We fit out livestock barns, one customer's site at a time, and want to check pens without people walking the aisles. We need a rail-hung patrol robot with a camera arm, and its track.

1. 60 robots a year, each with about 5 m of track that can be lengthened. A middle-priced product.
2. The track hangs on the aisle face of a concrete header, 500 mm deep, its underside 3.0 m above the floor. Fixings are possible every 2,300 mm only. To pass the cross walls, the rail's centre line lies 388 mm from that face.
3. Pens open under the header. The camera must reach 500 mm past its aisle face, and also look along the aisle both ways.
4. Nothing may hang lower than 2.5 m above the floor, or stand more than 900 mm from the header into the aisle.
5. Folded for travel: at most 1,050 mm long, 520 wide and 530 high. Robot 60 kg at most; 160 kg with the first track.
6. Travel at 5 m/s on long runs, and stop from full speed within 9 m. Park within 50 mm of any chosen pen, with the camera in place 8 s later.
7. A runaway at full speed must be caught at the track's end.
8. The camera tilts from level to 80 degrees down. The tilting part must take a 0.5 kg camera. The arm may push with 100 N at most.
9. Supply 48 V DC, 980 W at most, without trailing cables. Half an hour's work after a power cut. Live picture and two-way sound.
10. Electric units sealed to IP66; dust, hosing down, -15 to +45 °C.
11. It must obey radio stop buttons on site and a stop button on the robot.
12. The maker is a machining and sheet-metal shop. There is no money for large moulds or casting dies.

---

**What the barn asks of the robot**

The header sets the arm: 388 + 500 = 888 mm from the rail's middle, in a robot that folds to 1,050. Speed sets the running gear. I design for 60 kg at 5.65 m/s, which is 958 J at the track's end.

**Design decisions**

1. **A telescope that swings under the carriage.** A rigid 888 mm arm swung from the carriage's middle would overhang even a 1,050 mm carriage by over 350 mm. Swung from one end it could fold, but would load one pair of wheels and stand far out when turned the other way. A telescope on a central swing axis folds along the rail and turns 90 degrees to either side of the pens.

2. **Two stages of 290 mm.** One stage would just do for the reach asked. But sites differ, so I want about 100 mm more, and from a head that folds within the carriage's 930 mm that takes 580 mm of stroke. A single stage then needs 580 + 155 for its carriages + 24 for stops = 759 mm. Begun right behind the retracted head, 288 ahead of the swing axis, it ends 471 behind. Drive and tail cover add 83, so it would stand 388 + 554 = 942 mm into the aisle. With two stages the tail sweeps a radius of 408, or 796 mm from the header. The tilt axis comes out at 1,005.

3. **Tyres pressed on by springs.** Four 100 mm wheels with TPU tyres run on the rail's flanges; the front two are driven. The drive brakes with 125 N. Weight alone leaves about 245 N on the driven tyres in braking, and at a friction of 0.3 on a dusty rail that grips only 73 N. So a lever under each driven wheel presses a roller up against the flange: 91 N × 103/45 = 208 N. The tyres then carry 661 N, need a friction of 0.19 and grip 198 N. The lever's tail meets a post after 1.5 mm, so the wheel cannot lift far. Soft guide rollers on the keel steer the carriage.

4. **A small motor geared for speed.** Two belt stages of 24 to 40 teeth give 2.78 to 1, and 5.65 m/s at 3,000 rpm. The motor needs 125 × 0.05 / 2.78 = 2.25 N m and is rated at 2.39. Its three belts lie outside the cheeks, where they can be changed. The side belts slide slack onto large pulleys without flanges, and rollers on eccentric links tighten them.

5. **Swing on one crossed roller bearing.** It is 55 × 120 × 15 and takes the overhang in little height. The arm's inertia, fully out, is about 1.6 kg m² (estimate); reaching 45 degrees/s in 0.5 s takes 2.5 N m. The gear motor gives 3 N m, and 3 to 1 by belt makes 8.5 after losses.

6. **Reach by two belts.** One belt pulls the middle stage; a second, held by the beam on one run and by the inner stage on the other, doubles the stroke. At 1.22 A the motor would push with 148 N after losses at the middle stage's nose, where 100 are allowed. Its current limit is therefore 0.82 A: 148 × 0.82 / 1.22 = 99 N there, so 50 N at the head. Without losses it is 157 × 0.82 / 1.22 = 106 N, so the limit is still too high. Each stage runs on a miniature profile rail with two carriages 120 apart. The most loaded carriage carries about 150 N and is rated at 2.84 kN.

7. **A drum for a head.** A 0.5 kg camera centred 30 mm from the axis needs 0.5 × 9.81 × 0.03 = 0.15 N m. The tilt drive is rated at 0.25. A steel-geared servo in the case behind the drum turns it by a short belt.

8. **A track that carries power, data and its own ends.** The rail is 6063 extrusion in 2,550 mm lengths, joined under a bracket by a splice inside the keel, so nothing stands in the way of wheels, rollers or shoes. A two-pole conductor bar lies under it; data travel on the same conductors. PVC grows more than aluminium, so one screw fixes each bar and the others sit in slots with 5 mm of travel each way. Near each end a magnet throws a limit switch on the robot, 100 mm before its buffers meet two shock absorbers of 600 J and 150 mm stroke. They push with about 3.8 kN each. Steel sleeves keep the end stops' bolts from crushing the hollow spine.

**How 60 a year shapes the pieces**

- Deck, beam, middle plate and cover posts are laser-cut 6061 plate, with holes drilled and tapped in jigs.
- Cheeks and motor plate are milled, because their bores must be true. Axles are turned C45 with ground seats.
- The carriage's side, end and belly covers are vacuum-formed ABS. This needs only plugs, but asks for draft and open shapes.
- Hood and tail are printed in PETG; the head's housings and the collector holder are sintered nylon, which allows inside shapes without a tool.
- Only buffers and tyres get moulds, and those are small.
- Bought: motors, bearings, belts, profile rails, battery, sensors and a stock die-cast electronics case.

**Leads that must pass a turning, sliding arm**

- Two sprung shoes a pole feed a 30 A fuse, then a key switch that also breaks the battery's lead.
- The arm's cables drop through the hollow spindle and twist over 390 mm: 90 degrees there is 231 degrees a metre.
- They then lie within the beam's 10 mm thickness, on a tray. The head's cable follows the stages in two rolling loops of at least 7.5 cable diameters.
- The radio receiver and the belly's button cut the arm's drives at once and brake the travel electrically. Three seconds later, at standstill, the contactor opens and the travel brake falls in.

**Building it up, and getting back in**

1. Fit swing bearing, collector and small units to the deck.
2. Add the four cheeks with axles and wheels, then cross shaft, belts and motor.
3. Mount the electronics case, open, and the posts.
4. Build the arm with its head, and lift its spindle into the swing bearing from below; fit finger, wheel and nut.
5. Slide the belly's halves in from the ends, and the battery from the rear.
6. Plug in the leads, close the case, fit range sensors and covers.
7. On site, bolt on the far end stop, so that the robot can't roll off there; then roll it on over the entry ramp with its brake released, let the brake fall in, bolt on the near end stop and aim the range sensors with the end covers off.

For service, the battery leaves through the rear once the end cover, range bracket and battery stop are off.

**Check against the brief**

- Track: met, 5.1 m; further lengths, sawn to 2,300 mm, repeat the joint. Brackets at 2,300 mm, rail at 388: met.
- Reach past the header: met, 617 mm to the tilt axis. View both ways along the aisle: met, by 90 degrees of swing to either side.
- Height over the floor: met, 2.55 m at the arm's tail, with the brackets centred on the header. Into the aisle: met, 796 mm.
- Folded size: met for the drum as drawn, 930 × 458 × 472 with the head tilted down. With the head level, its snout stands 6 mm past the buffers.
- Mass: to be tested. About 52 kg without cables is estimated; with the 60 kg allowance and 82 kg of track it makes 142.
- Speed: met by calculation, 5.65 m/s, but speeding up and stopping take 15.3 m of track. The first 5 m never allow it.
- Stopping: not shown. Braking takes 60 × 5.65² / (2 × 125) = 7.7 m, while friction stays above 0.19. The other 1.3 m pass in 0.23 s, so the stop receiver's delay must be known to fit, and a wet rail's friction measured.
- Parking within 50 mm: to be tested. Tags give the place, motor pulses the way between.
- Camera in place: met, 2 s of swing and 2.9 s of reach, plus ramps.
- Runaway: the absorbers take 1,200 J against 958. The whole load path is to be tested.
- Tilt: met, 15 up to 90 down. 0.5 kg camera: missed. The torque would do, but the snout takes a 24 mm barrel, and no 0.5 kg camera is that slim, so the drum and its fork must be redrawn round the chosen one, and the folded length and the tilting torque worked out again. The model below doesn't have this yet, and it holds up the release. Push: missed if losses are small, 106 N at the middle stage's nose and 53 N at the head. The current limit must come down below 0.77 A; that this still moves the stages in the cold is to be tested. The travel drive could push an arm that it carries along with 125 N, so it stays locked until the stow switch and the arm's rear switch report the arm folded.
- 980 W: not shown. Left free, the robot would draw an estimated 20.5 A × 48 V = 984 W at top speed, 4 W too many. Near top speed the drive therefore eases off, and the battery's charging pauses. That is meant to hold the supply to 20.4 A × 48 V = 979 W, and the robot gathers its last speed a little more slowly. One watt is less than the estimate may err by, so the drive must ease off further before release. Power cut: met on paper, 48 V × 20 Ah = 960 Wh against 490; to be tested in the cold.
- No trailing cables, radio stop buttons: met. Picture and sound: the units are there, but the carrier modem's data rate over moving shoes, and on battery, is still to be measured. The robot's own button hangs 2.67 m up, so it serves only someone on a ladder; the buyer must say whether that will do.
- IP66: specified for the case, its cable entries and the stop button. Motors, sensors and plugs are rated IP67 or IP68, which covers dipping but not jets. Battery, head module, loudspeaker and microphone are bought as sealed, potted or waterproof, and the feed box without any rating. All these are to be tested. The feed box can't be sealed round bare strips, so its cable's terminals are potted. The conductor strips and shoes are bare, so for hosing the supply must be off, and a radio stop button pressed, since the robot runs on from its battery. Each track comes with a lockable two-pole switch for its feed cable, 48 V DC, 40 A and IP66. It is fitted within reach of the floor, and whoever holds the hose locks it off. Whether barns can be hosed on these terms is another question for the buyer. That the power module feeds nothing back to the shoes is still to be checked. The covers are open round the rail and only drain. Temperature: missed below 0 °C, otherwise to be tested. Lithium-ion cells mustn't be charged below 0 °C, so the battery needs a heater, which isn't in the model yet.
- Tooling: met; the rail needs an extrusion die, but no large mould or casting die. Price: not costed.

The main weak spot is the travel drive. The load's inertia is estimated at over 100 times the rotor's, the price of this speed from a 750 W motor, so the control must be tuned soft.

design.py (build123d, millimetres) builds the pieces and their assembly, and ends with product, the parts list, where each made piece names the folder of its shop programs. Its other words: bodies: what moves as one, the first standing still; joins: how the copies of a body hold; joints: a tree, each at 0 in the pose drawn; stops: copies that meet at the end of a range; couples: gears, screws, belts and cables; springs: their two ends; cables: drawn only; order: each copy with the way it comes from, and how far; show: about six seconds of the product at work; stands: false if it is held, hung or bolted down; mounted: what a wall, door or bench holds; yearly: how many are made in a year; spec: the ratings, loads, sizes and flows of such a product; drives: what moves each axis; tools: tool points with their payload. Part 1 of 6:

FILE: design.py
"""Rail-hung patrol robot with a swinging, telescopic camera arm, on two lengths of its track.
x runs across the rail, away from the wall; y along the rail; the rail's middle plane and the swing axis are at x = 0."""
import math
from functools import cache

from build123d import *


# ---------------------------------------------------------------- track
RAIL_L, JOINT_Y = 2550, -160  # two lengths with three of the corridor's brackets; further ones are sawn to whole bays, so that each joint lies under a bracket
RAIL_Y = (JOINT_Y - RAIL_L, JOINT_Y + RAIL_L)
RAIL_TOP, FLANGE_TOP, FLANGE_LOW, KEEL_LOW = 435, 360, 352, 316
SPINE, FLANGE, KEEL = 25, 70, 50  # half widths
RAIL_WALL, KEEL_FLOOR = 4, 6
KEEL_BED = KEEL_LOW + KEEL_FLOOR
SLOT_MOUTH, SLOT_ROOM, SLOT_LIP, SLOT_DEEP = 8.4, 20, 5, 14  # T-slot 8 for M8 slot nuts
SPLICE, SPLICE_SCREW_X, SPLICE_SCREW_IN = (90, 300, 20), 20, (40, 110)  # a joint lies wholly inside the rail: this bar is screwed down onto the keel's floor
RAIL_PIN, RAIL_PIN_X, RAIL_PIN_DEEP = (4, 30), 52, 18  # two dowels level the running flanges
BAR_HALF, BAR_T, POLE_X, STRIP_W, STRIP_T, STRIP_SUNK = 48, 12, 24, 12, 2, 1  # two-pole conductor bar
BAR_LOW = KEEL_LOW - BAR_T
JOINER, JOINER_STOP = (STRIP_W, 60, 3), (4, 1)  # it bridges a joint of the conductor bar behind each strip; its middle stop lies in a notch of both strips' ends
RAMP_L, RAMP_TIP, RAMP_ANGLE, RAMP_WING = 45, 1, 15, (5, 1)  # it presses the shoes and the pinch rollers down as the robot is rolled on; its wings taper by so much below and above
BAR_SCREW_Y, END_SCREW_IN = range(375, RAIL_L, 600), 20  # the screw at each end goes on into what lies in the keel: splice, ramp or feed box
BAR_FIXED, BAR_SLIDE, BAR_GAP = 1, 10, 4  # the second screw fixes a bar; to grow with heat it slides in slots under the others, and its body ends short of its strips
FEED_BOX, FEED_LOW, FEED_TONGUE, TAG_Y = (40, 52), 298, (40, 40, 12), (-1920, -720, -120, 1080)
BRACKET_Y, BRACKET_Z, WALL_X = [JOINT_Y + k * 2300 for k in (-1, 0, 1)], 700, -388
TUBE, BRACE, TUBE_WALL, BRACE_LEG = 50, 40, 3, 130
PLATE_T, WALL_PLATE, WALL_BOLTS = 8, (160, 240), (110, 170)
FOOT, FOOT_BOLTS, FOOT_SET, WALL_SET = (58, 170), 120, 12, 16  # the rail is lined up in slots: across in the foot, in height at the wall
# Each end stop takes the robot at top speed, 60 kg at 5.65 m/s = 958 J, in two shock absorbers: 3.8 kN each over 150, level with its centre of mass
STOP_IN, STOP_T, STOP_BOLTS, STOP_BOLT_Z, STOP_BAR = 100, 8, (-20, 70), 394, (300, 64, 15)  # the absorbers' caps stand so far from the rail's end; the other lengths count outward from there
STOP_Y = (RAIL_Y[0] + STOP_IN, RAIL_Y[1] - STOP_IN)
CRUSH_HOLE, CRUSH_BORE = 22, 12.5  # steel sleeves across the hollow spine take each bolt's 40 kN, and hand its 12.7 kN of shear to the walls at 72 MPa
TARGET, TARGET_Z, TARGET_SCREWS = (190, 160, 2), 220, 120  # the range sensors' mark on each end stop; the arm passes under it
ABSORBER_Z, ABSORBER_STROKE, ABSORBER, ABSORBER_FLANGE, ABSORBER_CAP, ABSORBER_ROD = 250, 150, (36, 230), (46, 6), (30, 12), 12
STOP_FACE = ABSORBER_STROKE + ABSORBER_CAP[1] + 2 + ABSORBER_FLANGE[1]
STOP_BACK, STOP_LOW = STOP_FACE + STOP_BAR[2], ABSORBER_Z - STOP_BAR[1] / 2
STOP_CHEEK = [(-45, 363), (STOP_BACK - 30, 363), (STOP_BACK, 333), (STOP_BACK, STOP_LOW - 8), (STOP_BACK + 30, STOP_LOW - 8), (STOP_BACK + 65, 340), (STOP_BACK + 65, 395), (STOP_BACK + 35, 425), (-45, 425)]

# ---------------------------------------------------------------- skin of the carriage
HALF_LENGTH, BUFFER_T = 465, 12
END_Y = HALF_LENGTH - BUFFER_T
AISLE_X, AISLE_RIM, WALL_SIDE_X, WALL_SIDE_RIM = 287, 256, -163, -151
BODY_LOW, BODY_TOP, CREST_TOP, CREST_Y = 152, 410, 472, (288, 221)
ARCH_Z, ARCH_Y, SKIRT_TIP, SKIRT_END = 136, 210, (415, 90), 118
WALL_SKIRT_Y = (370, 335)
FLAT_Y, FLAT_Z, FACETS = 330, (165, 400), (9, 13, 12)  # the side's flat middle; its facets lean in so many degrees at the ends, below and above
DRAFT, EDGE_R, CORNER_R = 3, 6, 14
SIDE_WALL, WALL_SIDE_WALL, END_WALL, BELLY_WALL = 2.7, 2.8, 2.1, 2.3  # 3 mm sheet after forming
END_DEEP, NOTCH_HALF, NOTCH_Z = 35, 85, 294
EYE = [(85, 368), (275, 368), (255, 344), (75, 344)]  # the slanted light slots, (y, z)
EYE_Y, EYE_Z, LENS = 175, 356, (212, 38, 3)
BUFFER_X, BUFFER_Z, BUFFER_W, BUFFER_L, BUFFER_SCREWS, BUFFER_FLOOR = 120, 313, 38, 178, 76, 4.4
LIMITER = (6, 6, 9, 1)  # steel bush in the buffer: diameter, length, its head's diameter and height
RANGER, RANGER_Z, RANGER_SCREWS, RANGER_FLOOR = (150, 22), 273, 132, 6
# A range sensor looks out through its end cover, and stands on the deck. Three screws draw it against springs: they aim it, by 1.4 degrees either way, at the target's middle 8 m off
RANGER_BACK, RANGER_GAP, RANGER_SOCKET, RANGER_TAB, AIM_SPRING = 9, 1.5, (12, 8), (40, 16, 3), (8, 5, 4)
RANGE_BRACKET, RANGE_BRACKET_T, RANGE_BRACKET_BOLTS = (148, 76, 23), 4, (100, 15.5)  # width, height, foot
LAMP_AT, LAMP_HOLE = (207, 212), 16.5
STOP_BUTTON_AT, MAIN_SWITCH_AT, BUTTON_HOLE = (198, 350), (160, 378), 22.5  # under the belly, facing the floor
BEAD_X, BEAD_Z, BEAD = (146, 240), 386, (12, 1.5)  # the crease across the top of each end face: width, height
AERIAL_AT = (215, -385)
PLAY_HOLE = {4: 6.5, 5: 7}  # the plastic covers grow in the heat, and slide under their washers
TOP_T, TOP_Z, HUMP_Z, HUMP_Y, HUMP_IN = 1.5, 405, 467, (283, 221), 37
BELLY = [(-10, -417), (252, -417), (252, 417), (-10, 417), (-10, 170), (-125, 60), (-125, -60), (-10, -170)]
BELLY_DEEP, BELLY_R, BELLY_SEAM, DRAIN = 45, 25, 0.4, 7  # its two halves come off past the arm
BELLY_POSTS = [(x, s * y) for s in (-1, 1) for x, y in ((15, 395), (228, 395), (140, 135), (-45, 105))]
SPEAKER_AT, GRILLE = (170, -300), ((0, 1), (9, 6), (18, 12))

# ---------------------------------------------------------------- frame, all
DECK_TOP, DECK_T, DECK_X, DECK_Y, DECK_STEP = 205, 8, (-146, 251), (444, 425), (150, 169)
DECK_LOW = DECK_TOP - DECK_T
DECK_WINDOWS = [(195, -110, 80, 180), (195, 110, 80, 180), (30, 235, 56, 220), (175, -345, 70, 110), (175, 345, 70, 110)]
POST_TOP, POST_W, POST_R = TOP_Z - TOP_T, 18, 3
BUFFER_POST_T, BUFFER_POST_Y, BUFFER_WINDOW_Z, BUFFER_BOLT_Y, TOP_SCREW_Y = 12, (361, 399), (230, 320), (375, 432), 410  # its slanted edge, at the foot and at the top
POST_Y, POST_T, POST_LEG, POST_SCREW_IN, POST_BOLT_IN, SIDE_SCREW_Z = 305, 10, 64, 45, (42, 54), (235, 375)

# ---------------------------------------------------------------- running gear, all
# belt profiles: pitch, width, back and land from the pitch line, tooth depth, pulley flange's thickness
HTD5, HTD3, GT2 = (5, 15, 1.17, 0.57, 1.9, 1.5), (3, 9, 0.8, 0.38, 1.1, 1), (2, 6, 0.38, 0.25, 0.7, 1)


def pitch_r(profile, teeth):
    return profile[0] * teeth / (2 * math.pi)


def centres(profile, first, second, length):
    """Distance of two pulleys with so many teeth under a belt of that length."""
    b = length - profile[0] * (first + second) / 2
    return (b + math.sqrt(b * b - 8 * (pitch_r(profile, first) - pitch_r(profile, second)) ** 2)) / 4


def belt_path(wheels):
    """A belt that runs clockwise round wheels (x, y, pitch radius; negative where its back runs on them): for each wheel, the heading and length of the run that leaves it, and the angle wrapped on the next."""
    pairs = list(zip(wheels, wheels[1:] + wheels[:1]))
    runs = [(math.atan2(b[1] - a[1], b[0] - a[0]) - math.asin((a[2] - b[2]) / math.dist(a[:2], b[:2])), math.sqrt(math.dist(a[:2], b[:2]) ** 2 - (a[2] - b[2]) ** 2)) for a, b in pairs]
    return [(way, run, (math.copysign(1, b[2]) * (way - after)) % math.tau) for (_, b), (way, run), (after, _) in zip(pairs, runs, runs[1:] + runs[:1])]


def belt_length(wheels):
    return sum(run + wrap * abs(wheel[2]) for (_, run, wrap), wheel in zip(belt_path(wheels), wheels[1:] + wheels[:1]))


def jockey_across(wheels, along, radius, length):
    """How far from the line of two pulleys a roller on the belt's back stands when the belt is taut."""
    near, far = radius, radius + (wheels[0][2] + wheels[1][2]) / 2 - 2
    for _ in range(30):
        across = (near + far) / 2
        near, far = (across, far) if belt_length((*wheels, (along, -across, -radius))) > length else (near, across)
    return across


WHEEL_D, WHEEL_W, WHEEL_X, TYRE_T, BOGIE_Y = 100, 28, 38, 6, 200
WHEEL_HOLES = (5, 56, 18)  # count, circle, diameter
AXLE_Z = FLANGE_TOP + WHEEL_D / 2 - 0.3  # the robot's weight flattens the tyres
SHAFT_D, KEY, KEY_L, KEY_DEEP, KEY_HIGH, KEY_OFF = 15, 5, 16, 3, 2.3, 8.5  # DIN 6885 A 5 x 5 x 16; it reaches under the hub's set screw
SEAT_D, END_D, SEAT_BORE, FLOAT, LEAD_IN = 15.01, 14.98, 35.02, 0.2, 0.8  # bearing seats m5 and H7: the inner rings are pressed on, the outer rings and the pulleys slide
AXLE_X, COLLAR_D, CROSS_D, CLIP_D, CLIP_GROOVE = (34.5, 141), 19, 20, 14.3, 1.1  # DIN 471 15 x 1
B6202, B6000, B6800 = (15, 35, 11), (10, 26, 8), (10, 19, 5)
CHEEK_X, CHEEK_T, CHEEK_HALF, CHEEK_R, CHEEK_SHOULDER, CHEEK_SCREWS, CHEEK_DOWELS = 74, 15, 62, 38, 60, 45, 20
CHEEK_OUT = CHEEK_X + CHEEK_T
HOUSING_X, HOUSING_D, HOUSING_FLANGE, HOUSING_BOLTS, LIP_D = (68.5, 109), 45, (68, 6), 56, 29
BEARING_X, RING_D, RING_GROOVE = (71, 94), 37, 1.6  # DIN 472 35 x 1.5
SMALL, LARGE, TRAVEL_BELT, HUB_L = 24, 40, 450, 8  # teeth; two stages give 2.78 : 1 and 5.65 m/s at 3000 rpm
TRAVEL_C = centres(HTD5, LARGE, SMALL, TRAVEL_BELT)
SIDE_C = TRAVEL_C - 0.6  # the side belts slide slack onto the large pulleys, which have no flanges; the jockeys then tighten them
CROSS_Z = AXLE_Z - SIDE_C
SIDE_BELT_X, MOTOR_BELT_X, MOTOR_FACE_X, MOTOR_Z = 120, 100, 76.5, 252  # the motor's belt lies outside the cheek on the wall's side
MOTOR_Y = -BOGIE_Y - math.sqrt(TRAVEL_C**2 - (CROSS_Z - MOTOR_Z) ** 2)
MOTOR_SQUARE, MOTOR_L, MOTOR_SPIGOT, MOTOR_BOLTS, MOTOR_SHAFT = 80, 165, 70, 90, (19, 35)  # 80 mm servo flange
MOTOR_PLATE, MOTOR_PLATE_SCREWS = (92, 100, 12), 42
ROLLER_D, ROLLER_W, ROLLER_LIP, ROLLER_BEAD, SLEEVE_L, SLEEVE_D = 36, 12, 2, 25.3, 4, 14
GUIDE_SQUEEZE, GUIDE_SET, LIFT_PLAY = 0.5, 4, 0.5  # the guide rollers' soft treads take up the keel's tolerance; the posts on the wall's side are set in slots
GUIDE_Y, GUIDE_POST, ECCENTRIC_W, THROW = 405, (20, 124), 22, 28
GUIDE_X, LIFT_Z = KEEL + ROLLER_D / 2 - GUIDE_SQUEEZE, FLANGE_LOW - ROLLER_D / 2 - LIFT_PLAY
# Under each driven wheel a sprung lever presses a roller up against the flange: 91 N on its tail give 208 N at the roller.
PINCH_X, PINCH_Z, PINCH_PIVOT, PINCH_TAIL, PINCH_HOLE = 63, FLANGE_LOW - ROLLER_D / 2, 45, 58, 12  # pivot and spring stand to either side of the roller
LEVER, LEVER_WINDOW, LEVER_KNEE, LEVER_STEP, LEVER_TAIL_T, LEVER_BUSH = (20, 24), (50, 13), (33, 24), 32, 6, (10, 12, 9, 18, 1)  # flanged bush: bore, diameter, length, flange and its thickness
PINCH_SPRING, PINCH_WIRE, PINCH_FREE, PINCH_GUIDE_D, PINCH_DROP = (20, 42), 2.2, 67, 14, 1.5  # the tail sinks so far onto its post, which then holds the wheel down
ECCENTRIC_L = SIDE_BELT_X - B6000[2] / 2 - SLEEVE_L - CHEEK_OUT
SIDE_PULLEYS, JOCKEY_R = ((0, 0, pitch_r(HTD5, LARGE)), (SIDE_C, 0, pitch_r(HTD5, SMALL))), ROLLER_D / 2 + HTD5[2]
JOCKEY_AT = (-SIDE_C / 2, jockey_across(SIDE_PULLEYS, SIDE_C / 2, JOCKEY_R, TRAVEL_BELT))  # up and across from the axle
HOLDER_Y, HOLDER, HOLDER_WALL, HOLDER_SCREWS = -115, (72, 56, 95), 4, (52, 68)
BRUSH, BRUSH_PITCH, SPRING_D, SPRING_WIRE, SPRING_L, SPRING_FREE = (7, 11, 25), 30, 6.5, 0.6, 22, 32
BRUSH_FOOT, BRUSH_LIFT, BRUSH_CAP = (14, 9), 5, (23, 6)  # off the bar a shoe rises so far, and its foot meets the cap
BRUSH_Z = BAR_LOW + STRIP_SUNK - BRUSH[2]
READER = (24, 50, 12)
LIMIT_X, LIMIT_Y, LIMIT_POST, LIMIT_AHEAD, MAGNET_D = 39, -250, 80, 100, 16  # a switch for each direction, each with its magnet in a lane of its own; it is thrown so far before the buffers meet an end stop

# ---------------------------------------------------------------- battery and electrics, all
BATTERY, BATTERY_Y, TRAY_T, STRAP_Y, STRAP_W, STRAP_SCREW_X, TRAY_EAR_Y = (108, 296, 80), 238, 2, (112, 330), 25, 72, 290  # it slides out between the rear guide posts
TRAY_HALF, LIP_H, LATCH_T, LATCH_FOOT, LATCH_SCREWS = 50, 32, 3, 30, (70, 19)
RESISTOR_AT, RESISTOR, RECEIVER_AT, RECEIVER = (-122, 0), (40, 140, 20), (120, 215), (40, 100, 30)
BATTERY_SOCKET_Z = 252
FUSE_X, FUSE_BOX, SHOE_LEAD_Z = 88, (42, 44, 35), (234, 222)  # the shoes' leads run inside their holder, and 30 on to the fuse beside it
SUPPLY_X, SUPPLY_CLIP_Y, STOW_LANE, LIMIT_LANE = 149, (0, 115, 260), (-48, -279), -290  # lanes of the leads that are clipped to the deck
P_CLIP_W, P_CLIP_WALL, P_CLIP_TAB, P_CLIP_EYE = 8, 1, 1.5, 4.5
# What crosses the swing gear is clipped under a bridge, which also keeps it from the conductor bar.
BRIDGE, BRIDGE_POSTS, BRIDGE_POST, BRIDGE_T = [(-96, 24), (-10, -62), (77, -62), (77, 80), (-96, 80)], [(-86, 34), (62, 70), (68, -52)], 85, 3
TAG_LANE, RESISTOR_LANE, CASE_CLIP_Z = (72, -40), 46, 355
TWIST_X, TWISTED, TWIST_GRIP = -5, {"arm": (6, 3), "head": (3.5, -4)}, 65  # diameter and y of the cables in the spindle: the swing twists them over 390 between two clips, 230 of their 360 degrees a metre
# plugs: thread, its length, ring's diameter and length, body's diameter, length to the end or bend, arm of an angled one
M8_STRAIGHT, M8_ANGLED, M12_STRAIGHT, M23_ANGLED = (8, 6, 10, 9, 9, 28, 0), (8, 6, 10, 7, 9, 12, 24), (12, 8, 15, 12, 13, 37, 0), (23, 10, 26, 20, 20, 38, 40)
PORT_X, PORT_FLANGE, PORT_THREAD = 207, (22, 4), (16, 15)  # M12 panel sockets in the case's top
PORTS = {"front light": -135, "swing motor": 45, "head": 75, "arm": 105, "rear light": 135}
BOX_X, BOX_Z, BOX, BOX_WALL, LID_H, BOSS_H = 150, 300, (560, 160, 72), 4, 18, 6  # stock die-cast case 560 x 160 x 90
MOUNT_H, MOUNT_AT = 15, [(x, y) for x in (170, 204) for y in (-230, 230)]
PANEL, PANEL_SCREWS, LID_SCREWS = (524, 140, 4), (504, 116), (544, 144)
ENTRY, ENTRY_WINDOW, ENTRY_SCREWS, ENTRY_Y, ENTRY_H, BEND = (44, 124, 6), (32, 96), 112, 38, 49, 3.2  # cables bend to 3.2 diameters
FRONT, REAR, BACK = range(3)
# each cable's hole: entry plate, place across and along it, diameter
WIRES = {"motor encoder": (FRONT, -8, -40, 6), "motor power": (FRONT, -8, -24, 8), "front limit": (FRONT, -8, 14, 4), "rear limit": (FRONT, -8, 28, 4), "lamp": (FRONT, 8, -42, 4), "stow switch": (FRONT, 8, -28, 3),
         "front range": (FRONT, 8, -14, 5), "speaker": (FRONT, 8, 0, 4), "aerial": (FRONT, 8, 28, 4),
         "battery plus": (REAR, 8, 42, 6), "battery minus": (REAR, 8, 28, 6), "rail plus": (REAR, -8, 35, 6), "rail minus": (REAR, -8, 21, 6), "rear range": (REAR, 8, 0, 5), "receiver": (REAR, 8, -22, 7),
         "swing encoder": (BACK, -8, 35, 4), "tag reader": (BACK, -8, 7, 4), "resistor": (BACK, 8, 28, 5)}
UNITS = {"Servo drive": ((-200, 0), (76, 108, 34)), "Contactor": ((-130, 40), (44, 36, 36)), "Carrier modem": ((-130, -32), (50, 56, 25)),
         "Power module": ((112, 0), (88, 108, 35)), "Computer": ((202, 0), (78, 108, 35))}  # place on the panel, size
EAR, EAR_T = 10, 3
BOARD_AT, BOARD, BOARD_HOLES, BOARD_LIFT = -42, (100, 130, 1.6), (90, 120), 8
SOCKETS = {"lamp": (-42, -42), "stow switch": (-42, -28), "front range": (-42, -14), "drive": (-42, 2.5), "front light": (-42, 18), "limits": (-42, 30.5), "contactor": (-42, 46),
           "swing encoder": (20, -35), "tag reader": (20, -21), "arm": (19, 7), "swing motor": (20, 35), "head": (20, 48),
           "supply": (42, -46), "computer": (42, -18), "rear range": (42, -2), "receiver": (42, 18), "rear light": (42, 46)}

# ---------------------------------------------------------------- swing, all
RING_BORE, RING_OD, RING_W, RING_TRACK, RING_INNER_BOLTS, RING_OUTER_BOLTS, RING_SUNK, RING_CLEAR = 55, 120, 15, 85, 65, 105, 2, 94
RING_Z = DECK_LOW + RING_SUNK - RING_W
NECK_D, NECK_TOP, SHOULDER_D, SPINDLE_D, SPINDLE_BORE, SPINDLE_TOP, PILOT_D, PILOT_L, NECK_BOLTS = 90, 178, 77, 40, 24, 274, 34, 3, 70
RING_SEAT_TOP, RELIEF_Z, RELIEF, NUT_PITCH, SPINDLE_NUT, TIP_D = 200.5, 238, (37.7, 2.5), 1.5, (58, 9), 35  # lock nut KM8, M40 x 1.5
FINGER_Z, FINGER_T, FINGER_R, FINGER_W, FINGER_DISC, FINGER_HEADING, STOP_R, STOP_HEAD = 207, 6, 74, 28, 80, 135, 68, 13
STOW_GAP, STOW_AHEAD, STOW_L, STOW_SCREW = 1.2, 7, 25, 18
SWING_RANGE, OVERRUN = 90, 3  # to either side
SWING_TEETH, SWING_BELT, SWING_KEY = (60, 20), 425, (12, 36, 5, 3.3, 8)  # DIN 6885 A 12 x 8 x 36: width, length, depth in shaft and hub, height
SWING_C = centres(HTD5, *SWING_TEETH, SWING_BELT)
SWING_BELT_Z, SWING_FACE_Z, SADDLE_T, SADDLE = FINGER_Z + FINGER_T + 10, 238, 4, (60, 48, 82, 68)  # saddle: width, half span, half length, screws
ENCODER_Z, ENCODER_D, ENCODER_GAP, ENCODER_SCREWS = 255, 81.5, 0.5, (28, 62)
# planetary gear motors: gearhead's diameter and length, can's diameter and length with brake and encoder, spigot, bolt circle and thread, shaft's diameter, length, size over its flat, flat's length
SWING_GEAR = ((52, 65), (42, 98), (28, 2.5), (40, 4), (12, 30, 11, 26))
REACH_GEAR = ((36, 39.5), (35.4, 93), (22, 2.5), (28, 3), (8, 20, 7, 15))
PINION_HUB = 6

# ---------------------------------------------------------------- arm, drawn fully out
STROKE = 290  # of each of the two stages
BEAM_X, BEAM_HALF, BEAM_LOW, BEAM_T = (-152, 312), 79, 117, 10
BEAM_TOP = BEAM_LOW + BEAM_T
PAN_X, PAN_LOW, PAN_T, PAN_BEND, PAN_SCREW_X = (-150, 290), 22, 2, 10, (90, 135)
HOOD_HALF, HOOD_TOP, HOOD_LOW, HOOD_WALL, HOOD_R, HOOD_END = 87, 131.5, 48, 3, 7, 110
HOOD_NOSE, HOOD_SLANT, MOUTH = [(-162, HOOD_TOP), (-182, 114)], 35, (52, 110)
HATCH_HALF, HATCH_SCREWS = 49, [(75, -28), (75, 28)]
HOOD_SCREW_X, TAIL_SCREW_X, COVER_BOSS = (-125, 70), (170, 270), (14, 4)  # these screws go in from the sides, through the pan
# the tail's sections: x, half width, bottom, top, corner radius
TAIL = [(HOOD_END, HOOD_HALF, HOOD_LOW, HOOD_TOP, HOOD_R), (146, 98, 45, HOOD_TOP, 16), (205, 110, 21, HOOD_TOP, 26), (260, 113, 2, HOOD_TOP, 30),
        (316, 113, 0, HOOD_TOP, 30), (368, 112, 0, 112, 28), (388, 104, 4, 102, 26), (398, 88, 15, 90, 20)]
TAIL_SEAMS, TAIL_SEAM = (325, 352), (2, 0.8)  # x; width, depth
GUIDE_L, GUIDE_PITCH, GUIDE_H, GUIDE_RAIL_H, SLIDER_L, SLIDER_BOLTS, SLIDER_THREAD = 450, 25, 13, 8, 35, (15, 20), 3.5  # miniature profile rail 12
GUIDE_USED, SLIDER_SPAN, OUTER_Y, OUTER_SLIDER_X, INNER_SLIDER_X = (0, 1, 3, 5, 7, 9, 11, 13, 15, 17), 120, 24, -125, -410
PAD_D, PAD_H, PAD_OFF = 12, 7, 12.2  # end stops of the sliders
MIDDLE_X, MIDDLE_HALF, MIDDLE_T, MIDDLE_LOW, SHEATH_T, SHEATH_BEND = (-445, 35), 45, 6, 28, 2, 5
MIDDLE_TOP = BEAM_LOW - GUIDE_H
MIDDLE_CEILING = MIDDLE_TOP - MIDDLE_T
SHEATH_SCREW_X = (-390, -290, -190, -95, -18)
NOSE_T, NOSE_COLLAR, NOSE_WALL, NOSE_CHEEK, NOSE_SCREWS = 8, 32, 2.2, (-255, 74), 26
STAGE_X, STAGE_W, STAGE_H, STAGE_WALL = (-965, -270), 32, 30, 2
STAGE_TOP = MIDDLE_CEILING - GUIDE_H
STAGE_LOW = STAGE_TOP - STAGE_H
DUCT_X, DUCT_H, DUCT_SCREW_X = (-790, -370), 22, (-770, -620, -470)
PLUG_COVER_SCREWS, PLUG_COVER_FLOOR, SEAM = [(-850, 9.5), (-805, 9.5)], 3, 0.3  # between duct and head a cover comes off downward and bares the head's plug
DUCT_LOW = STAGE_LOW - DUCT_H
WIPER_T = 3
ARM_TEETH, ARM_BELT, DOUBLER_Y, DRIVE_Y, REACH_MOTOR_X, DOUBLER_X = 20, 945, -27, 66, 348, 16
ARM_C = centres(HTD3, ARM_TEETH, ARM_TEETH, ARM_BELT)
ARM_BACK = pitch_r(HTD3, ARM_TEETH) + HTD3[2]
DOUBLER_Z = STAGE_LOW + ARM_BACK
IDLER_DROP, IDLER_L, LUG, LUG_SCREWS = MIDDLE_CEILING - DOUBLER_Z, 14, (24, 8), 12
DRIVE_Z = BEAM_LOW - IDLER_DROP
ANCHOR_X, ANCHOR, TAB_X, TAB_T, DOG_X, DOG_T, CLAMP, CLAMP_SCREWS = -52, (20, 20), -340, 3, -65, 5, (20, 20, 4), 13  # the three belt clamps
REACH_FACE_Y, HANGER_T, HANGER_X, HANGER_SCREWS = 49.5, 3, (268, 312), (279, 301)
SWITCH_Y, SWITCH, SWITCH_EYE, SWITCH_SCREW = 46, (28, 12, 7), 6, 15  # they look down on the drive dog from 1 above it
LOOP_Y, CABLE_Z, CABLE_HIGH, CLIP_LIFT, CLIP_TAB = -58, MIDDLE_LOW + 20, 84, 3, (9, 2)
HEAD_CABLE, LOOP_Z, GLIDE = TWISTED["head"][0], DUCT_LOW + 7, (-260, -30, -20, 38, 0.3)  # its rolling loops bend to 7.5 diameters or more
DUCT_CLAMP_Y, DUCT_CLAMP, DUCT_CLAMP_BOLTS, SQUEEZE, WAVE = -10.5, (12, 4), (-4.5, 9), 0.3, 50  # from its clamp it lies in waves along the duct, which give the plug 28 of slack
SPLITTER_AT, SPLITTER = (258, -60), (30, 20, 12)
# The arm's two cables lie within the beam's thickness, on a tray that parts them from the middle stage; they leave its bay beside the stage
BAY, IDLER_WINDOW, CABLE_TRAY, CABLE_TRAY_T, CABLE_TRAY_BOLTS = (125, 238, -62, 8), (252, 284, -43, 8), (40, 251, -49, 8), 3, ((55, 245), (-42, -16))
BAY_TURN, SWITCH_LANE, SWITCH_CLIP_X, SWITCH_CROSSING = {"arm": 195, "head": 158}, 55, (5, 84, 163, 242), 303  # where the cables turn off; the switches' leads are clipped to the beam

# ---------------------------------------------------------------- head
PIVOT, DRUM_R, DRUM_HALF, DRUM_WALL, SNOUT_D, SNOUT_L, TILT_POSE = (-1005, 0, 86), 36, 22, 2.5, 34, 46, 55
TILT_UP, TILT_DOWN = 15, 90  # from the level
WINDOW, CAMERA_Z, CAMERA_SCREWS, DRUM_SCREWS, LEAD_AT = (28, 2), 14, 38, 32, (-20, -DRUM_HALF, -6)
CASE_X, CASE_HALF, CASE_LOW, CASE_WALL, CASE_R = (-972, -868), 33, 11, 2.5, 10
CAP_X, CAP_BASE, CAP_CROWN, CAP_H, CAP_SCREWS, CASE_SCREWS = -912, (78, 44), (50, 30), 45, 14, 36
FORK_T, FORK_R, HUB_CAP = 4, 17, (22, 27, 8)
NEAR_FORK_SCREWS, FAR_FORK_SCREWS = [(-965, 33), (-955, 20)], [(-965, 18), (-875, 18), (-875, 48), (-944, 50)]
MIC_AT, MIC, HEAD_SOCKET_AT = (-24.5, 22), (16, 34), (-4, 40.5)
NODE_AT, NODE, NODE_BOLTS = (-910, 33), (56, 36, 13), 44  # the head's electronics, round a 32 x 32 encoder board
BARREL_D, LENS_TUBE, IR_LAMPS = 24, 13, (6, 18.5, 4)  # infrared lamps round the lens: count, circle, diameter
TILT_TEETH, TILT_BELT, TILT_BELT_Y, SERVO_Y, SERVO_Z, TILT_SHAFT_D = (30, 20), 200, 27.5, 9, 35, 12
TILT_C = centres(GT2, *TILT_TEETH, TILT_BELT)
SERVO_X = PIVOT[0] + math.sqrt(TILT_C**2 - (PIVOT[2] - SERVO_Z) ** 2)
SERVO_HOLES = [(x, y) for x in (-34.85, 14.65) for y in (-5, 5)]  # standard servo's ears; the play in their holes lets it slide to tighten the belt

# ---------------------------------------------------------------- ways to place and to drill
PITCH = {3: 0.5, 4: 0.7, 5: 0.8, 6: 1, 8: 1.25, 12: 1.75}
CLEAR = {3: 3.4, 4: 4.5, 5: 5.5, 6: 6.6, 8: 9, 12: 13.5}
PILOT_HOLE = {2.9: 2.3, 3.5: 2.8}  # for thread-forming screws in nylon
WASHERS = {"Washer M5": (10, 5.3, 1), "Washer M8": (16, 8.4, 1.6), "Washer M12": (24, 13, 2.5), "Thick washer M4": (12, 4.3, 1.6), "Thick washer M6": (17, 6.4, 3)}  # ISO 7089 and DIN 7349
X, Y, Z, NX, NY, NZ = (1, 0, 0), (0, 1, 0), (0, 0, 1), (-1, 0, 0), (0, -1, 0), (0, 0, -1)
BOTH = (1, -1)
UP, DOWN = (Align.CENTER, Align.CENTER, Align.MIN), (Align.CENTER, Align.CENTER, Align.MAX)
CUT = Mode.SUBTRACT


def seat(at, way=Z, x=None):
    """A place whose z points along way; a screw's head lies on that side."""
    return Location(Plane(at, x_dir=x or (Z if abs(way[2]) < 0.5 else X), z_dir=way))


def seats(points, z, way=Z):
    return [seat((x, y, z), way) for x, y in points]


def grid(across, along, x=0, y=0):
    return [(x + i * across / 2, y + k * along / 2) for i in BOTH for k in BOTH]


def polar(radius, angle):
    return radius * math.cos(math.radians(angle)), radius * math.sin(math.radians(angle))


def ring(circle, count, start=0):
    return [polar(circle / 2, start + 360 * k / count) for k in range(count)]


def on(places, local):
    """The local places, on every one of places."""
    return [p * q for p in places for q in local]


def into(place, others):
    """The others as the piece at that place sees them."""
    return [place.inverse() * q for q in others]


def block(x0, x1, y0, y1, z0, z1, mode=Mode.ADD):
    with Locations(((x0 + x1) / 2, (y0 + y1) / 2, (z0 + z1) / 2)):
        Box(abs(x1 - x0), abs(y1 - y0), abs(z1 - z0), mode=mode)


def disc(d, z0, z1, mode=Mode.ADD, at=(0, 0)):
    with Locations((*at, z0)):
        Cylinder(d / 2, z1 - z0, align=UP, mode=mode)


def drill(places, d, depth, start=0, mode=CUT):
    with Locations(*[p * Pos(0, 0, -start) for p in places]):
        Cylinder(d / 2, depth, align=DOWN, mode=mode)


def boss(places, d, depth, start=0):
    drill(places, d, depth, start, Mode.ADD)


def tap(places, m, depth, start=0):
    """Blind tapped holes, drilled three pitches deeper."""
    drill(places, m, depth, start)
    drill(places, round(m - PITCH[m], 1), depth + 3 * PITCH[m], start)


def sink(places, m, depth, deeper=0):
    """Clearance holes with the countersink of ISO 10642."""
    drill(places, CLEAR[m], depth)
    with Locations(*places):
        Cone(m / 2, 1.12 * m + deeper, 0.62 * m + deeper, align=DOWN, mode=CUT)


def slots(places, d, play, depth, start=0):
    """Slots along each place's x."""
    for p in places:
        extrude(outline_slot(play + d, d).moved(p * Pos(0, 0, -start)), amount=-depth, mode=CUT)


def sunk_slots(places, m, play, depth):
    """Slots along each place's x, with the countersink of ISO 10642."""
    slots(places, CLEAR[m], play, depth)
    for p in places:
        extrude(outline_slot(play + 2.24 * m, 2.24 * m).moved(p * Rot(180, 0, 0)), amount=0.62 * m, taper=45, mode=CUT)


def lead_in_chamfer(places, d):
    with Locations(*places):
        Cone(d / 2, d / 2 + LEAD_IN, LEAD_IN, align=DOWN, mode=CUT)


def outline_slot(length, width):
    with BuildSketch() as sketch:
        SlotOverall(length, width)
    return sketch.face()


def outline(points, radius=0, inset=0):
    """A polygon's face with rounded corners, set in all round."""
    turning = sum(a[0] * b[1] - a[1] * b[0] for a, b in zip(points, points[1:] + points[:1]))
    with BuildSketch() as sketch:
        Polygon(*(points if turning > 0 else points[::-1]), align=None)
        if radius:
            fillet(sketch.vertices(), radius)
        if inset:
            offset(amount=-inset)
    return sketch.face()


def corners(x0, x1, y0, y1):
    return [(x0, y0), (x1, y0), (x1, y1), (x0, y1)]


def mirrored(half):
    return half + [(-u, v) for u, v in half[::-1]]


def bent(points, t, r):
    """Section of a sheet of thickness t that lies left of the path, bent to the inner radius r."""
    path = [Vector(p) for p in points]
    ways = [(b - a).normalized() for a, b in zip(path, path[1:])]
    left = [Vector(-w.Y, w.X) for w in ways]
    back = [p + (a + b) * t / (1 + a.dot(b)) for p, a, b in zip(path, left[:1] + left, left + left[-1:])]
    with BuildSketch() as sketch:
        add(outline([(p.X, p.Y) for p in path + back[::-1]]))
        for k in range(1, len(ways)):
            outer, inner = (path, back) if ways[k - 1].cross(ways[k]).Z > 0 else (back, path)
            fillet(sketch.vertices().sort_by_distance(outer[k])[0], r + t)
            fillet(sketch.vertices().sort_by_distance(inner[k])[0], r)
    return sketch.face()


def across_x(face, x0, x1, mode=Mode.ADD):
    """Extrudes a (y, z) outline from x0 to x1."""
    extrude(Plane.YZ.offset(x0) * face, amount=x1 - x0, dir=X, mode=mode)


def across_y(face, y0, y1, mode=Mode.ADD):
    """Extrudes an (x, z) outline from y0 to y1."""
    extrude(Plane.XZ.offset(-y0) * face, amount=y1 - y0, dir=Y, mode=mode)


def turned(profile):
    """Revolves (diameter, z) points about z."""
    revolve(Plane.XZ * outline([(d / 2, z) for d, z in profile]), Axis.Z)


def hexagon(flats, z0, z1, mode=Mode.ADD):
    extrude(Plane.XY.offset(z0) * outline(ring(flats / math.cos(math.pi / 6), 6)), amount=z1 - z0, mode=mode)


# ================================================================ track
RAIL_OUTLINE = mirrored([(KEEL, KEEL_LOW), (KEEL, FLANGE_LOW), (FLANGE, FLANGE_LOW), (FLANGE, FLANGE_TOP), (SPINE, FLANGE_TOP), (SPINE, RAIL_TOP), (SLOT_MOUTH / 2, RAIL_TOP),
                         (SLOT_MOUTH / 2, RAIL_TOP - SLOT_LIP), (SLOT_ROOM / 2, RAIL_TOP - SLOT_LIP), (SLOT_ROOM / 2, RAIL_TOP - SLOT_DEEP)])
RAIL_VOIDS = [corners(RAIL_WALL - KEEL, KEEL - RAIL_WALL, KEEL_BED, FLANGE_TOP - KEEL_FLOOR),
              mirrored([(SPINE - RAIL_WALL, FLANGE_TOP), (SPINE - RAIL_WALL, RAIL_TOP - SLOT_LIP), (SLOT_ROOM / 2 + RAIL_WALL, RAIL_TOP - SLOT_LIP), (SLOT_ROOM / 2 + RAIL_WALL, RAIL_TOP - SLOT_DEEP - RAIL_WALL)])]
LENGTHS = [Pos(0, y) for y in (RAIL_Y[0], JOINT_Y)]
# ends of a length, of the track and at the joint; y points out of the rail
LENGTH_ENDS, TRACK_ENDS, JOINT_ENDS = ([Pos(0, y) * Rot(0, 0, turn) for y, turn in zip(ys, (180, 0))] for ys in ((0, RAIL_L), RAIL_Y, (JOINT_Y, JOINT_Y)))
BAR_SCREWS, END_SCREW = seats([(0, y) for y in BAR_SCREW_Y], BAR_LOW, NZ), seat((0, -END_SCREW_IN, BAR_LOW), NZ)
RAMP_SCREW, FEED_SCREW = on(TRACK_ENDS, [END_SCREW])
SPLICE_SCREWS = seats([(s * SPLICE_SCREW_X, -y) for s in BOTH for y in SPLICE_SCREW_IN], KEEL_LOW, NZ)
RAIL_PINS = [seat((s * RAIL_PIN_X, 0, (FLANGE_LOW + FLANGE_TOP) / 2), Y) for s in BOTH]
FOOT_TOP = RAIL_TOP + PLATE_T
FOOT_SCREWS = seats([(0, s * FOOT_BOLTS / 2) for s in BOTH], PLATE_T)
WALL_HOLES = seats(grid(*WALL_BOLTS), PLATE_T)
END_STOPS = on(TRACK_ENDS, [Pos(0, -STOP_IN)])
STOP_SCREWS = [seat((SPINE + STOP_T, y, STOP_BOLT_Z), X) for y in STOP_BOLTS]
ABSORBERS = [seat((s * BUFFER_X, STOP_FACE, ABSORBER_Z), NY) for s in BOTH]
TARGET_HOLES = [seat((s * TARGET_SCREWS / 2, STOP_FACE - TARGET[2], ABSORBER_Z), NY) for s in BOTH]
CRUSH_OUTSIDE = [(CRUSH_HOLE - 1.1, 0), (CRUSH_HOLE - 0.1, 0.5), (CRUSH_HOLE - 0.1, 2 * SPINE - 0.5), (CRUSH_HOLE - 1.1, 2 * SPINE)]
CRUSH_INSIDE = [(CRUSH_BORE, 0), (CRUSH_BORE, 2 * SPINE)]
# sawn square tubes: side, length on the axis, mitre at the start and at the end
BRACKET_ARM, BRACKET_POST = (TUBE, -WALL_X - PLATE_T, 0, 45), (TUBE, BRACKET_Z - FOOT_TOP, 0, 45)
BRACKET_BRACE = (BRACE, BRACE_LEG * math.sqrt(2), 45, -45)


@cache
def make_rail():
    """Either end takes a splice or an end stop. The dowels are pressed into its far end, and slide into the next length."""
    with BuildPart() as rail:
        across_y(outline(RAIL_OUTLINE), 0, RAIL_L)
        for void in RAIL_VOIDS:
            across_y(outline(void), 0, RAIL_L, CUT)
        drill(BAR_SCREWS, 5, KEEL_FLOOR, BAR_T)
        drill(on(LENGTH_ENDS, [END_SCREW]), CLEAR[5], KEEL_FLOOR, BAR_T)
        sink(on(LENGTH_ENDS, SPLICE_SCREWS), 6, KEEL_FLOOR)
        for end, fit in zip(LENGTH_ENDS, (0.02, -0.02)):
            drill(on([end], RAIL_PINS), RAIL_PIN[0] + fit, RAIL_PIN_DEEP)
            drill(on([end * Pos(0, -STOP_IN)], STOP_SCREWS), CRUSH_HOLE, 2 * SPINE, STOP_T)
    return rail.part


@cache
def make_splice():
    wide, long, thick = SPLICE
    with BuildPart() as splice:
        block(-wide / 2, wide / 2, JOINT_Y - long / 2, JOINT_Y + long / 2, KEEL_BED, KEEL_BED + thick)
        drill(on(JOINT_ENDS, SPLICE_SCREWS), 6, thick, KEEL_FLOOR)
        drill(on(JOINT_ENDS, [END_SCREW]), 5, thick, BAR_T + KEEL_FLOOR)
    return splice.part


@cache
def make_conductor_bar():
    back, holes = BAR_LOW + STRIP_SUNK + STRIP_T, BAR_SCREWS + on(LENGTH_ENDS, [END_SCREW])
    fixed = holes.pop(BAR_FIXED)
    with BuildPart() as bar:
        block(-BAR_HALF, BAR_HALF, BAR_GAP, RAIL_L - BAR_GAP, BAR_LOW, KEEL_LOW)
        for s in BOTH:
            block(s * POLE_X - STRIP_W / 2, s * POLE_X + STRIP_W / 2, 0, RAIL_L, BAR_LOW, back, CUT)
        with Locations(*on(LENGTH_ENDS, [Pos(s * POLE_X, -BAR_GAP, back) for s in BOTH])):
            Box(*JOINER, align=UP, mode=CUT)
        sink([fixed], 5, BAR_T)
        sunk_slots(on(holes, [Rot(0, 0, 90)]), 5, BAR_SLIDE, BAR_T)  # their screws are set snug, with thread lock
    return bar.part


@cache
def make_bar_joiner():
    with BuildPart() as joiner:
        Box(*JOINER, align=UP)
        disc(JOINER_STOP[0] - 0.2, 0.2 - JOINER_STOP[1], 0)
    return joiner.part


@cache
def make_entry_ramp():
    """A nose ahead of the rail: its flat lies flush with the strips and its wings with the flanges; its tongue lies in the keel."""
    start, end, low, tip = RAIL_Y[0] - RAMP_L, RAIL_Y[0], BAR_LOW + STRIP_SUNK, KEEL_LOW - RAMP_TIP
    inner, (_, long, thick) = KEEL - RAIL_WALL, FEED_TONGUE
    with BuildPart() as ramp:
        across_x(outline([(start, KEEL_BED), (start, tip), (start + (tip - low) / math.tan(math.radians(RAMP_ANGLE)), low), (end, low), (end, KEEL_BED)]), -KEEL, KEEL)
        for s in BOTH:
            block(s * inner, s * KEEL, start, end, KEEL_BED, FLANGE_TOP - RAMP_WING[1])
            across_x(outline([(start, FLANGE_LOW + RAMP_WING[0]), (end, FLANGE_LOW), (end, FLANGE_TOP), (start, FLANGE_TOP - RAMP_WING[1])]), *sorted((s * inner, s * FLANGE)))
        block(0.3 - inner, inner - 0.3, end - thick, end + long, KEEL_BED, KEEL_BED + thick)
        drill([RAMP_SCREW], 6, thick, BAR_T + KEEL_FLOOR)  # for a heat-set insert
    return ramp.part


@cache
def make_conductor_strip():
    with BuildPart() as strip:
        block(-STRIP_W / 2, STRIP_W / 2, 0, RAIL_L, 0, STRIP_T)
        drill(on(LENGTH_ENDS, [Pos(0, 0, STRIP_T)]), *JOINER_STOP)
    return strip.part


@cache
def make_feed_box():
    """It caps the strips' ends and takes the cable from the wall cabinet; its tongue lies in the keel."""
    (deep, high), (wide, long, thick), end = FEED_BOX, FEED_TONGUE, RAIL_Y[1]
    with BuildPart() as box:
        across_y(outline(corners(-BAR_HALF, BAR_HALF, FEED_LOW, FEED_LOW + high), 4), end, end + deep)
        block(-wide / 2, wide / 2, end - long, end, KEEL_BED, KEEL_BED + thick)
        drill([FEED_SCREW], 5, thick, BAR_T + KEEL_FLOOR)
    return box.part


@cache
def make_tag(d=24):
    with BuildPart() as tag:
        disc(d, -2, 0)
    return tag.part


def mitred_tube(side, length, start, end):
    a, b = (side / 2 * math.tan(math.radians(m)) for m in (start, end))
    across_y(outline([(-side / 2, -a), (side / 2, a), (side / 2, length + b), (-side / 2, length - b)]), -side / 2, side / 2)
    extrude(outline(corners(-side / 2, side / 2, -side / 2, side / 2), 2 * TUBE_WALL), amount=2 * length, both=True, mode=Mode.INTERSECT)
    extrude(outline(corners(-side / 2, side / 2, -side / 2, side / 2), 2 * TUBE_WALL, TUBE_WALL), amount=2 * length, both=True, mode=CUT)


@cache
def make_bracket_arm():
    with BuildPart() as arm:
        mitred_tube(*BRACKET_ARM)
    return arm.part


@cache
def make_bracket_post():
    with BuildPart() as post:
        mitred_tube(*BRACKET_POST)
    return post.part


@cache
def make_bracket_brace():
    with BuildPart() as brace:
        mitred_tube(*BRACKET_BRACE)
        drill([seat((BRACE / 2, 0, BRACKET_BRACE[1] / 2), X)], CLEAR[4], TUBE_WALL)  # vent
    return brace.part


@cache
def make_wall_plate():
    with BuildPart() as plate:
        with BuildSketch():
            RectangleRounded(*WALL_PLATE, 4)
            Circle(6, mode=CUT)  # vent
        extrude(amount=PLATE_T)
        slots(WALL_HOLES, CLEAR[12], WALL_SET, PLATE_T)
    return plate.part


@cache
def make_bracket_foot():
    with BuildPart() as foot:
        with BuildSketch():
            RectangleRounded(*FOOT, 4)
        extrude(amount=PLATE_T)
        slots(FOOT_SCREWS, CLEAR[8], FOOT_SET, PLATE_T)
    return foot.part


@cache
def make_end_stop():
    """The bar that carries the shock absorbers and the target."""
    long, high, _ = STOP_BAR
    with BuildPart() as stop:
        across_y(outline(corners(-long / 2, long / 2, STOP_LOW, STOP_LOW + high), 10), STOP_FACE, STOP_BACK)
        drill(ABSORBERS, ABSORBER[0] + 0.6, STOP_BAR[2])
        drill(TARGET_HOLES, 5, STOP_BAR[2], TARGET[2])
    return stop.part


@cache
def make_target():
    """Matt white. Where braking from top speed begins, 8 m off, a beam may stray 0.57 degrees up or down and 0.68 aside."""
    wide, high, thick = TARGET
    with BuildPart() as target:
        across_y(outline(corners(-wide / 2, wide / 2, TARGET_Z - high / 2, TARGET_Z + high / 2), 10), STOP_FACE - thick, STOP_FACE)
        drill(TARGET_HOLES, CLEAR[5], thick)
    return target.part


@cache
def make_crush_sleeve():
    with BuildPart() as tube:
        lathe_part(CRUSH_OUTSIDE, CRUSH_INSIDE)
    return tube.part


@cache
def make_stop_cheek():
    """Two of them lie along the rail's spine, and reach down behind its end to the bar."""
    with BuildPart() as cheek:
        across_x(outline(STOP_CHEEK, 5), 0, STOP_T)
        drill(on([Pos(-SPINE, 0)], STOP_SCREWS), CLEAR[12], STOP_T)
    return cheek.part


@cache
def make_absorber():
    (d, length), (flange, thick) = ABSORBER, ABSORBER_FLANGE
    with BuildPart() as body:
        turned([(0, -length), (d - 3, -length), (d, 1.5 - length), (d, 0), (flange, 0), (flange, thick), (ABSORBER_ROD + 0.1, thick), (ABSORBER_ROD + 0.1, 20 - length), (0, 20 - length)])
    return body.part


@cache
def make_absorber_rod():
    d, thick = ABSORBER_CAP
    with BuildPart() as rod:
        turned([(0, -50), (ABSORBER_ROD, -50), (ABSORBER_ROD, STOP_FACE - thick), (d, STOP_FACE - thick), (d, STOP_FACE - 1), (d - 2, STOP_FACE), (0, STOP_FACE)])
    return rod.part


# ================================================================ skin of the carriage
SIDE_TOP = [(END_Y, BODY_TOP), (CREST_Y[0], BODY_TOP), (CREST_Y[1], CREST_TOP)]
AISLE_OUTLINE = mirrored([(ARCH_Y, ARCH_Z), SKIRT_TIP, (END_Y, SKIRT_END), *SIDE_TOP])
WALL_SIDE_OUTLINE = mirrored([(WALL_SKIRT_Y[1], ARCH_Z), (WALL_SKIRT_Y[0], BODY_LOW), (END_Y, BODY_LOW), *SIDE_TOP])
END_OUTLINE = [(WALL_SIDE_RIM, BODY_LOW), (AISLE_RIM, BODY_LOW), (AISLE_RIM, BODY_TOP), (NOTCH_HALF, BODY_TOP), (NOTCH_HALF, NOTCH_Z), (-NOTCH_HALF, NOTCH_Z), (-NOTCH_HALF, BODY_TOP), (WALL_SIDE_RIM, BODY_TOP)]
SIDE_SCREWS = {s: [seat((x, k * POST_Y, z), (s, 0, 0)) for k in BOTH for z in SIDE_SCREW_Z] for s, x in ((1, AISLE_X), (-1, WALL_SIDE_X))}
POST_X = {1: AISLE_X - SIDE_WALL, -1: WALL_SIDE_X + WALL_SIDE_WALL}
TOP_SCREWS = {s: seats([p for k in BOTH for p in ((POST_X[s] - s * POST_SCREW_IN, k * POST_Y), (s * BUFFER_X, k * TOP_SCREW_Y))], TOP_Z) for s in BOTH}

BELLY_FLOOR = DECK_LOW - BELLY_DEEP
BELLY_LOW = BELLY_FLOOR - BELLY_WALL
BELLY_SCREWS, DRAINS = seats(BELLY_POSTS, BELLY_LOW, NZ), seats([(80, -250), (80, 250)], BELLY_LOW, NZ)
BUFFER_HOLES = seats([(s * BUFFER_SCREWS / 2, 0) for s in BOTH], 0)
RANGER_HOLES = seats([(0, s * RANGER_SCREWS / 2) for s in BOTH], RANGER_FLOOR)
RANGER_TAB_HOLE = Pos(-RANGER_TAB[0], 0, RANGER_TAB[2] - RANGER_BACK)
AIM_SEATS = seats([(p.position.X, p.position.Y) for p in RANGER_HOLES + [RANGER_TAB_HOLE]], -RANGER_BACK - AIM_SPRING[2])
RANGE_BRACKET_Y = END_Y - RANGER_BACK - AIM_SPRING[2]
RANGE_BRACKETS = {end: Rot(0, 0, 90 - 90 * end) for end in BOTH}
RANGE_BRACKET_SCREWS = seats([(s * RANGE_BRACKET_BOLTS[0] / 2, RANGE_BRACKET_Y - RANGE_BRACKET_BOLTS[1]) for s in BOTH], DECK_TOP + RANGE_BRACKET_T)


def on_end(end, x, z):
    """A place on the front (-1) or rear (1) face."""
    return seat((x, end * END_Y, z), (0, end, 0))


def buffers(end):
    return [on_end(end, s * BUFFER_X, BUFFER_Z) for s in BOTH]


@cache
def pan(points, rim, depth, inset, past, radius=CORNER_R, facets=()):
    """A formed cover as a solid, set in by inset: drafted walls rise from the outline on the plane rim = (origin, x, way), and run on past it."""
    plane, slope = Plane(*rim), math.tan(math.radians(DRAFT))
    with BuildPart() as body:
        loft([plane.offset(h) * outline(list(points), radius, inset + h * slope) for h in (-past, depth - inset)], ruled=True)
        for origin, normal in facets:
            split(bisect_by=Plane(origin, z_dir=normal).offset(-inset), keep=Keep.BOTTOM)
        walls = [e for f in body.faces() if abs(f.normal_at().dot(plane.z_dir)) < 0.2 for e in f.edges()]
        fillet([e for f in body.faces() if f.normal_at().dot(plane.z_dir) > 0.8 for e in f.edges() if e in walls], EDGE_R - inset)
    return body.part


def aisle_form(inset=SIDE_WALL, past=1):
    ends, below, above = (math.tan(math.radians(a)) for a in FACETS)
    facets = (*(((AISLE_X, s * FLAT_Y, 0), (1, s * ends, 0)) for s in BOTH), ((AISLE_X, 0, FLAT_Z[0]), (1, 0, -below)), ((AISLE_X, 0, FLAT_Z[1]), (1, 0, above)))
    return pan(tuple(AISLE_OUTLINE), ((AISLE_RIM, 0, 0), Y, X), AISLE_X - AISLE_RIM, inset, past, facets=facets)


def wall_side_form(inset=WALL_SIDE_WALL, past=1):
    return pan(tuple(WALL_SIDE_OUTLINE), ((WALL_SIDE_RIM, 0, 0), NY, NX), WALL_SIDE_RIM - WALL_SIDE_X, inset, past)


def end_form(end, inset=END_WALL, past=1):
    wide, high = BEAD
    face = END_Y - inset
    with BuildPart() as body:
        add(pan(tuple((-end * x, z) for x, z in END_OUTLINE), ((0, end * (END_Y - END_DEEP), 0), (-end, 0, 0), (0, end, 0)), END_DEEP, inset, past))
        loft([Plane.XZ.offset(-end * y) * outline(corners(*BEAD_X, BEAD_Z - wide / 2, BEAD_Z + wide / 2), inset=less + inset / 5) for y, less in ((face, 0), (face + high, 3 * high))], ruled=True)
    return body.part


def belly_form(inset=BELLY_WALL, past=1):
    return pan(tuple((x, -y) for x, y in BELLY), ((0, 0, DECK_LOW), X, NZ), BELLY_DEEP + BELLY_WALL, inset, past, BELLY_R)


@cache
def make_aisle_shell():
    with BuildPart() as shell:
        add(aisle_form(0, 0))
        add(aisle_form(), mode=CUT)
        for s in BOTH:
            across_x(outline([(s * y, z) for y, z in EYE], 4), AISLE_RIM, AISLE_X + 1, CUT)
        drill(SIDE_SCREWS[1], PLAY_HOLE[5], 2 * SIDE_WALL)
    return shell.part


@cache
def make_wall_shell():
    with BuildPart() as shell:
        add(wall_side_form(0, 0))
        add(wall_side_form(), mode=CUT)
        drill(SIDE_SCREWS[-1], PLAY_HOLE[5], 2 * WALL_SIDE_WALL)
    return shell.part


def end_cover(end):
    add(end_form(end, 0, 0))
    add(end_form(end), mode=CUT)
    drill(on(buffers(end), BUFFER_HOLES), LIMITER[0] + 1, 2 * END_WALL)
    half, high = (size / 2 + RANGER_GAP for size in RANGER)
    across_y(outline(corners(-half, half, RANGER_Z - high, RANGER_Z + high), 3 + RANGER_GAP), *sorted((end * END_Y, end * (END_Y - 2 * END_WALL))), CUT)  # it clears the range sensor all round


@cache
def make_front_cover():
    with BuildPart() as cover:
        end_cover(-1)
        drill([on_end(-1, *LAMP_AT)], LAMP_HOLE, 2 * END_WALL)
    return cover.part


@cache
def make_rear_cover():
    with BuildPart() as cover:
        end_cover(1)
    return cover.part


def belly_half(end):
    add(belly_form(0, -0.5))  # its rim stays 0.5 clear of the deck
    add(belly_form(), mode=CUT)
    split(bisect_by=Plane((0, end * BELLY_SEAM / 2, 0), z_dir=(0, end, 0)), keep=Keep.TOP)
    drill([seat((0, 0, BELLY_LOW), NZ)], NECK_D + 4, 2 * BELLY_WALL)
    drill([p for p in BELLY_SCREWS if p.position.Y * end > 0], PLAY_HOLE[4], 2 * BELLY_WALL)


@cache
def make_belly():
    with BuildPart() as belly:
        belly_half(-1)
        drill(seats([(SPEAKER_AT[0] + x, SPEAKER_AT[1] + y) for r, n in GRILLE for x, y in ring(2 * r, n)], BELLY_LOW, NZ), CLEAR[4], 2 * BELLY_WALL)
        drill(DRAINS[:1], DRAIN, 2 * BELLY_WALL)
    return belly.part


@cache
def make_rear_belly():
    with BuildPart() as belly:
        belly_half(1)
        drill(seats([STOP_BUTTON_AT, MAIN_SWITCH_AT], BELLY_LOW, NZ), BUTTON_HOLE, 2 * BELLY_WALL)
        drill(DRAINS[1:], DRAIN, 2 * BELLY_WALL)
    return belly.part


def top_cover(s, rim):
    """Black sheet between the end covers; its hump reaches in over the wheels."""
    path = mirrored([(END_Y - END_DEEP - 0.5, TOP_Z), (HUMP_Y[0], TOP_Z), (HUMP_Y[1], HUMP_Z)])
    across_x(bent(path, TOP_T, 2 * TOP_T), *sorted((s * HUMP_IN, rim - s * 0.5)))
    for k in BOTH:
        y, z = HUMP_Y[0] - 12, TOP_Z + 12  # the slope is at 45 degrees
        across_x(outline([(k * (y - 20), z - 20), (k * END_Y, z - 20), (k * END_Y, z + 10), (k * (y + 10), z + 10)]), *sorted((0, s * NOTCH_HALF)), CUT)
    drill(TOP_SCREWS[s], CLEAR[4], TOP_T)


@cache
def make_aisle_top():
    with BuildPart() as top:
        top_cover(1, AISLE_RIM)
        drill([seat((*AERIAL_AT, TOP_Z))], 12.5, TOP_T)
    return top.part


@cache
def make_wall_top():
    with BuildPart() as top:
        top_cover(-1, WALL_SIDE_RIM)
    return top.part


@cache
def make_buffer():
    with BuildPart() as buffer:
        with BuildSketch():
            SlotOverall(BUFFER_L, BUFFER_W)
        extrude(amount=BUFFER_T, taper=8)
        fillet(buffer.edges().group_by(Axis.Z)[-1], 5)
        drill(BUFFER_HOLES, LIMITER[0] + 0.2, BUFFER_T, -BUFFER_T)
        drill(BUFFER_HOLES, LIMITER[2] + 1, BUFFER_T - BUFFER_FLOOR, -BUFFER_T)
    return buffer.part


@cache
def make_light_lens():
    with BuildPart() as lens:
        with BuildSketch():
            RectangleRounded(LENS[1], LENS[0], 5)
        extrude(amount=LENS[2])
    return lens.part
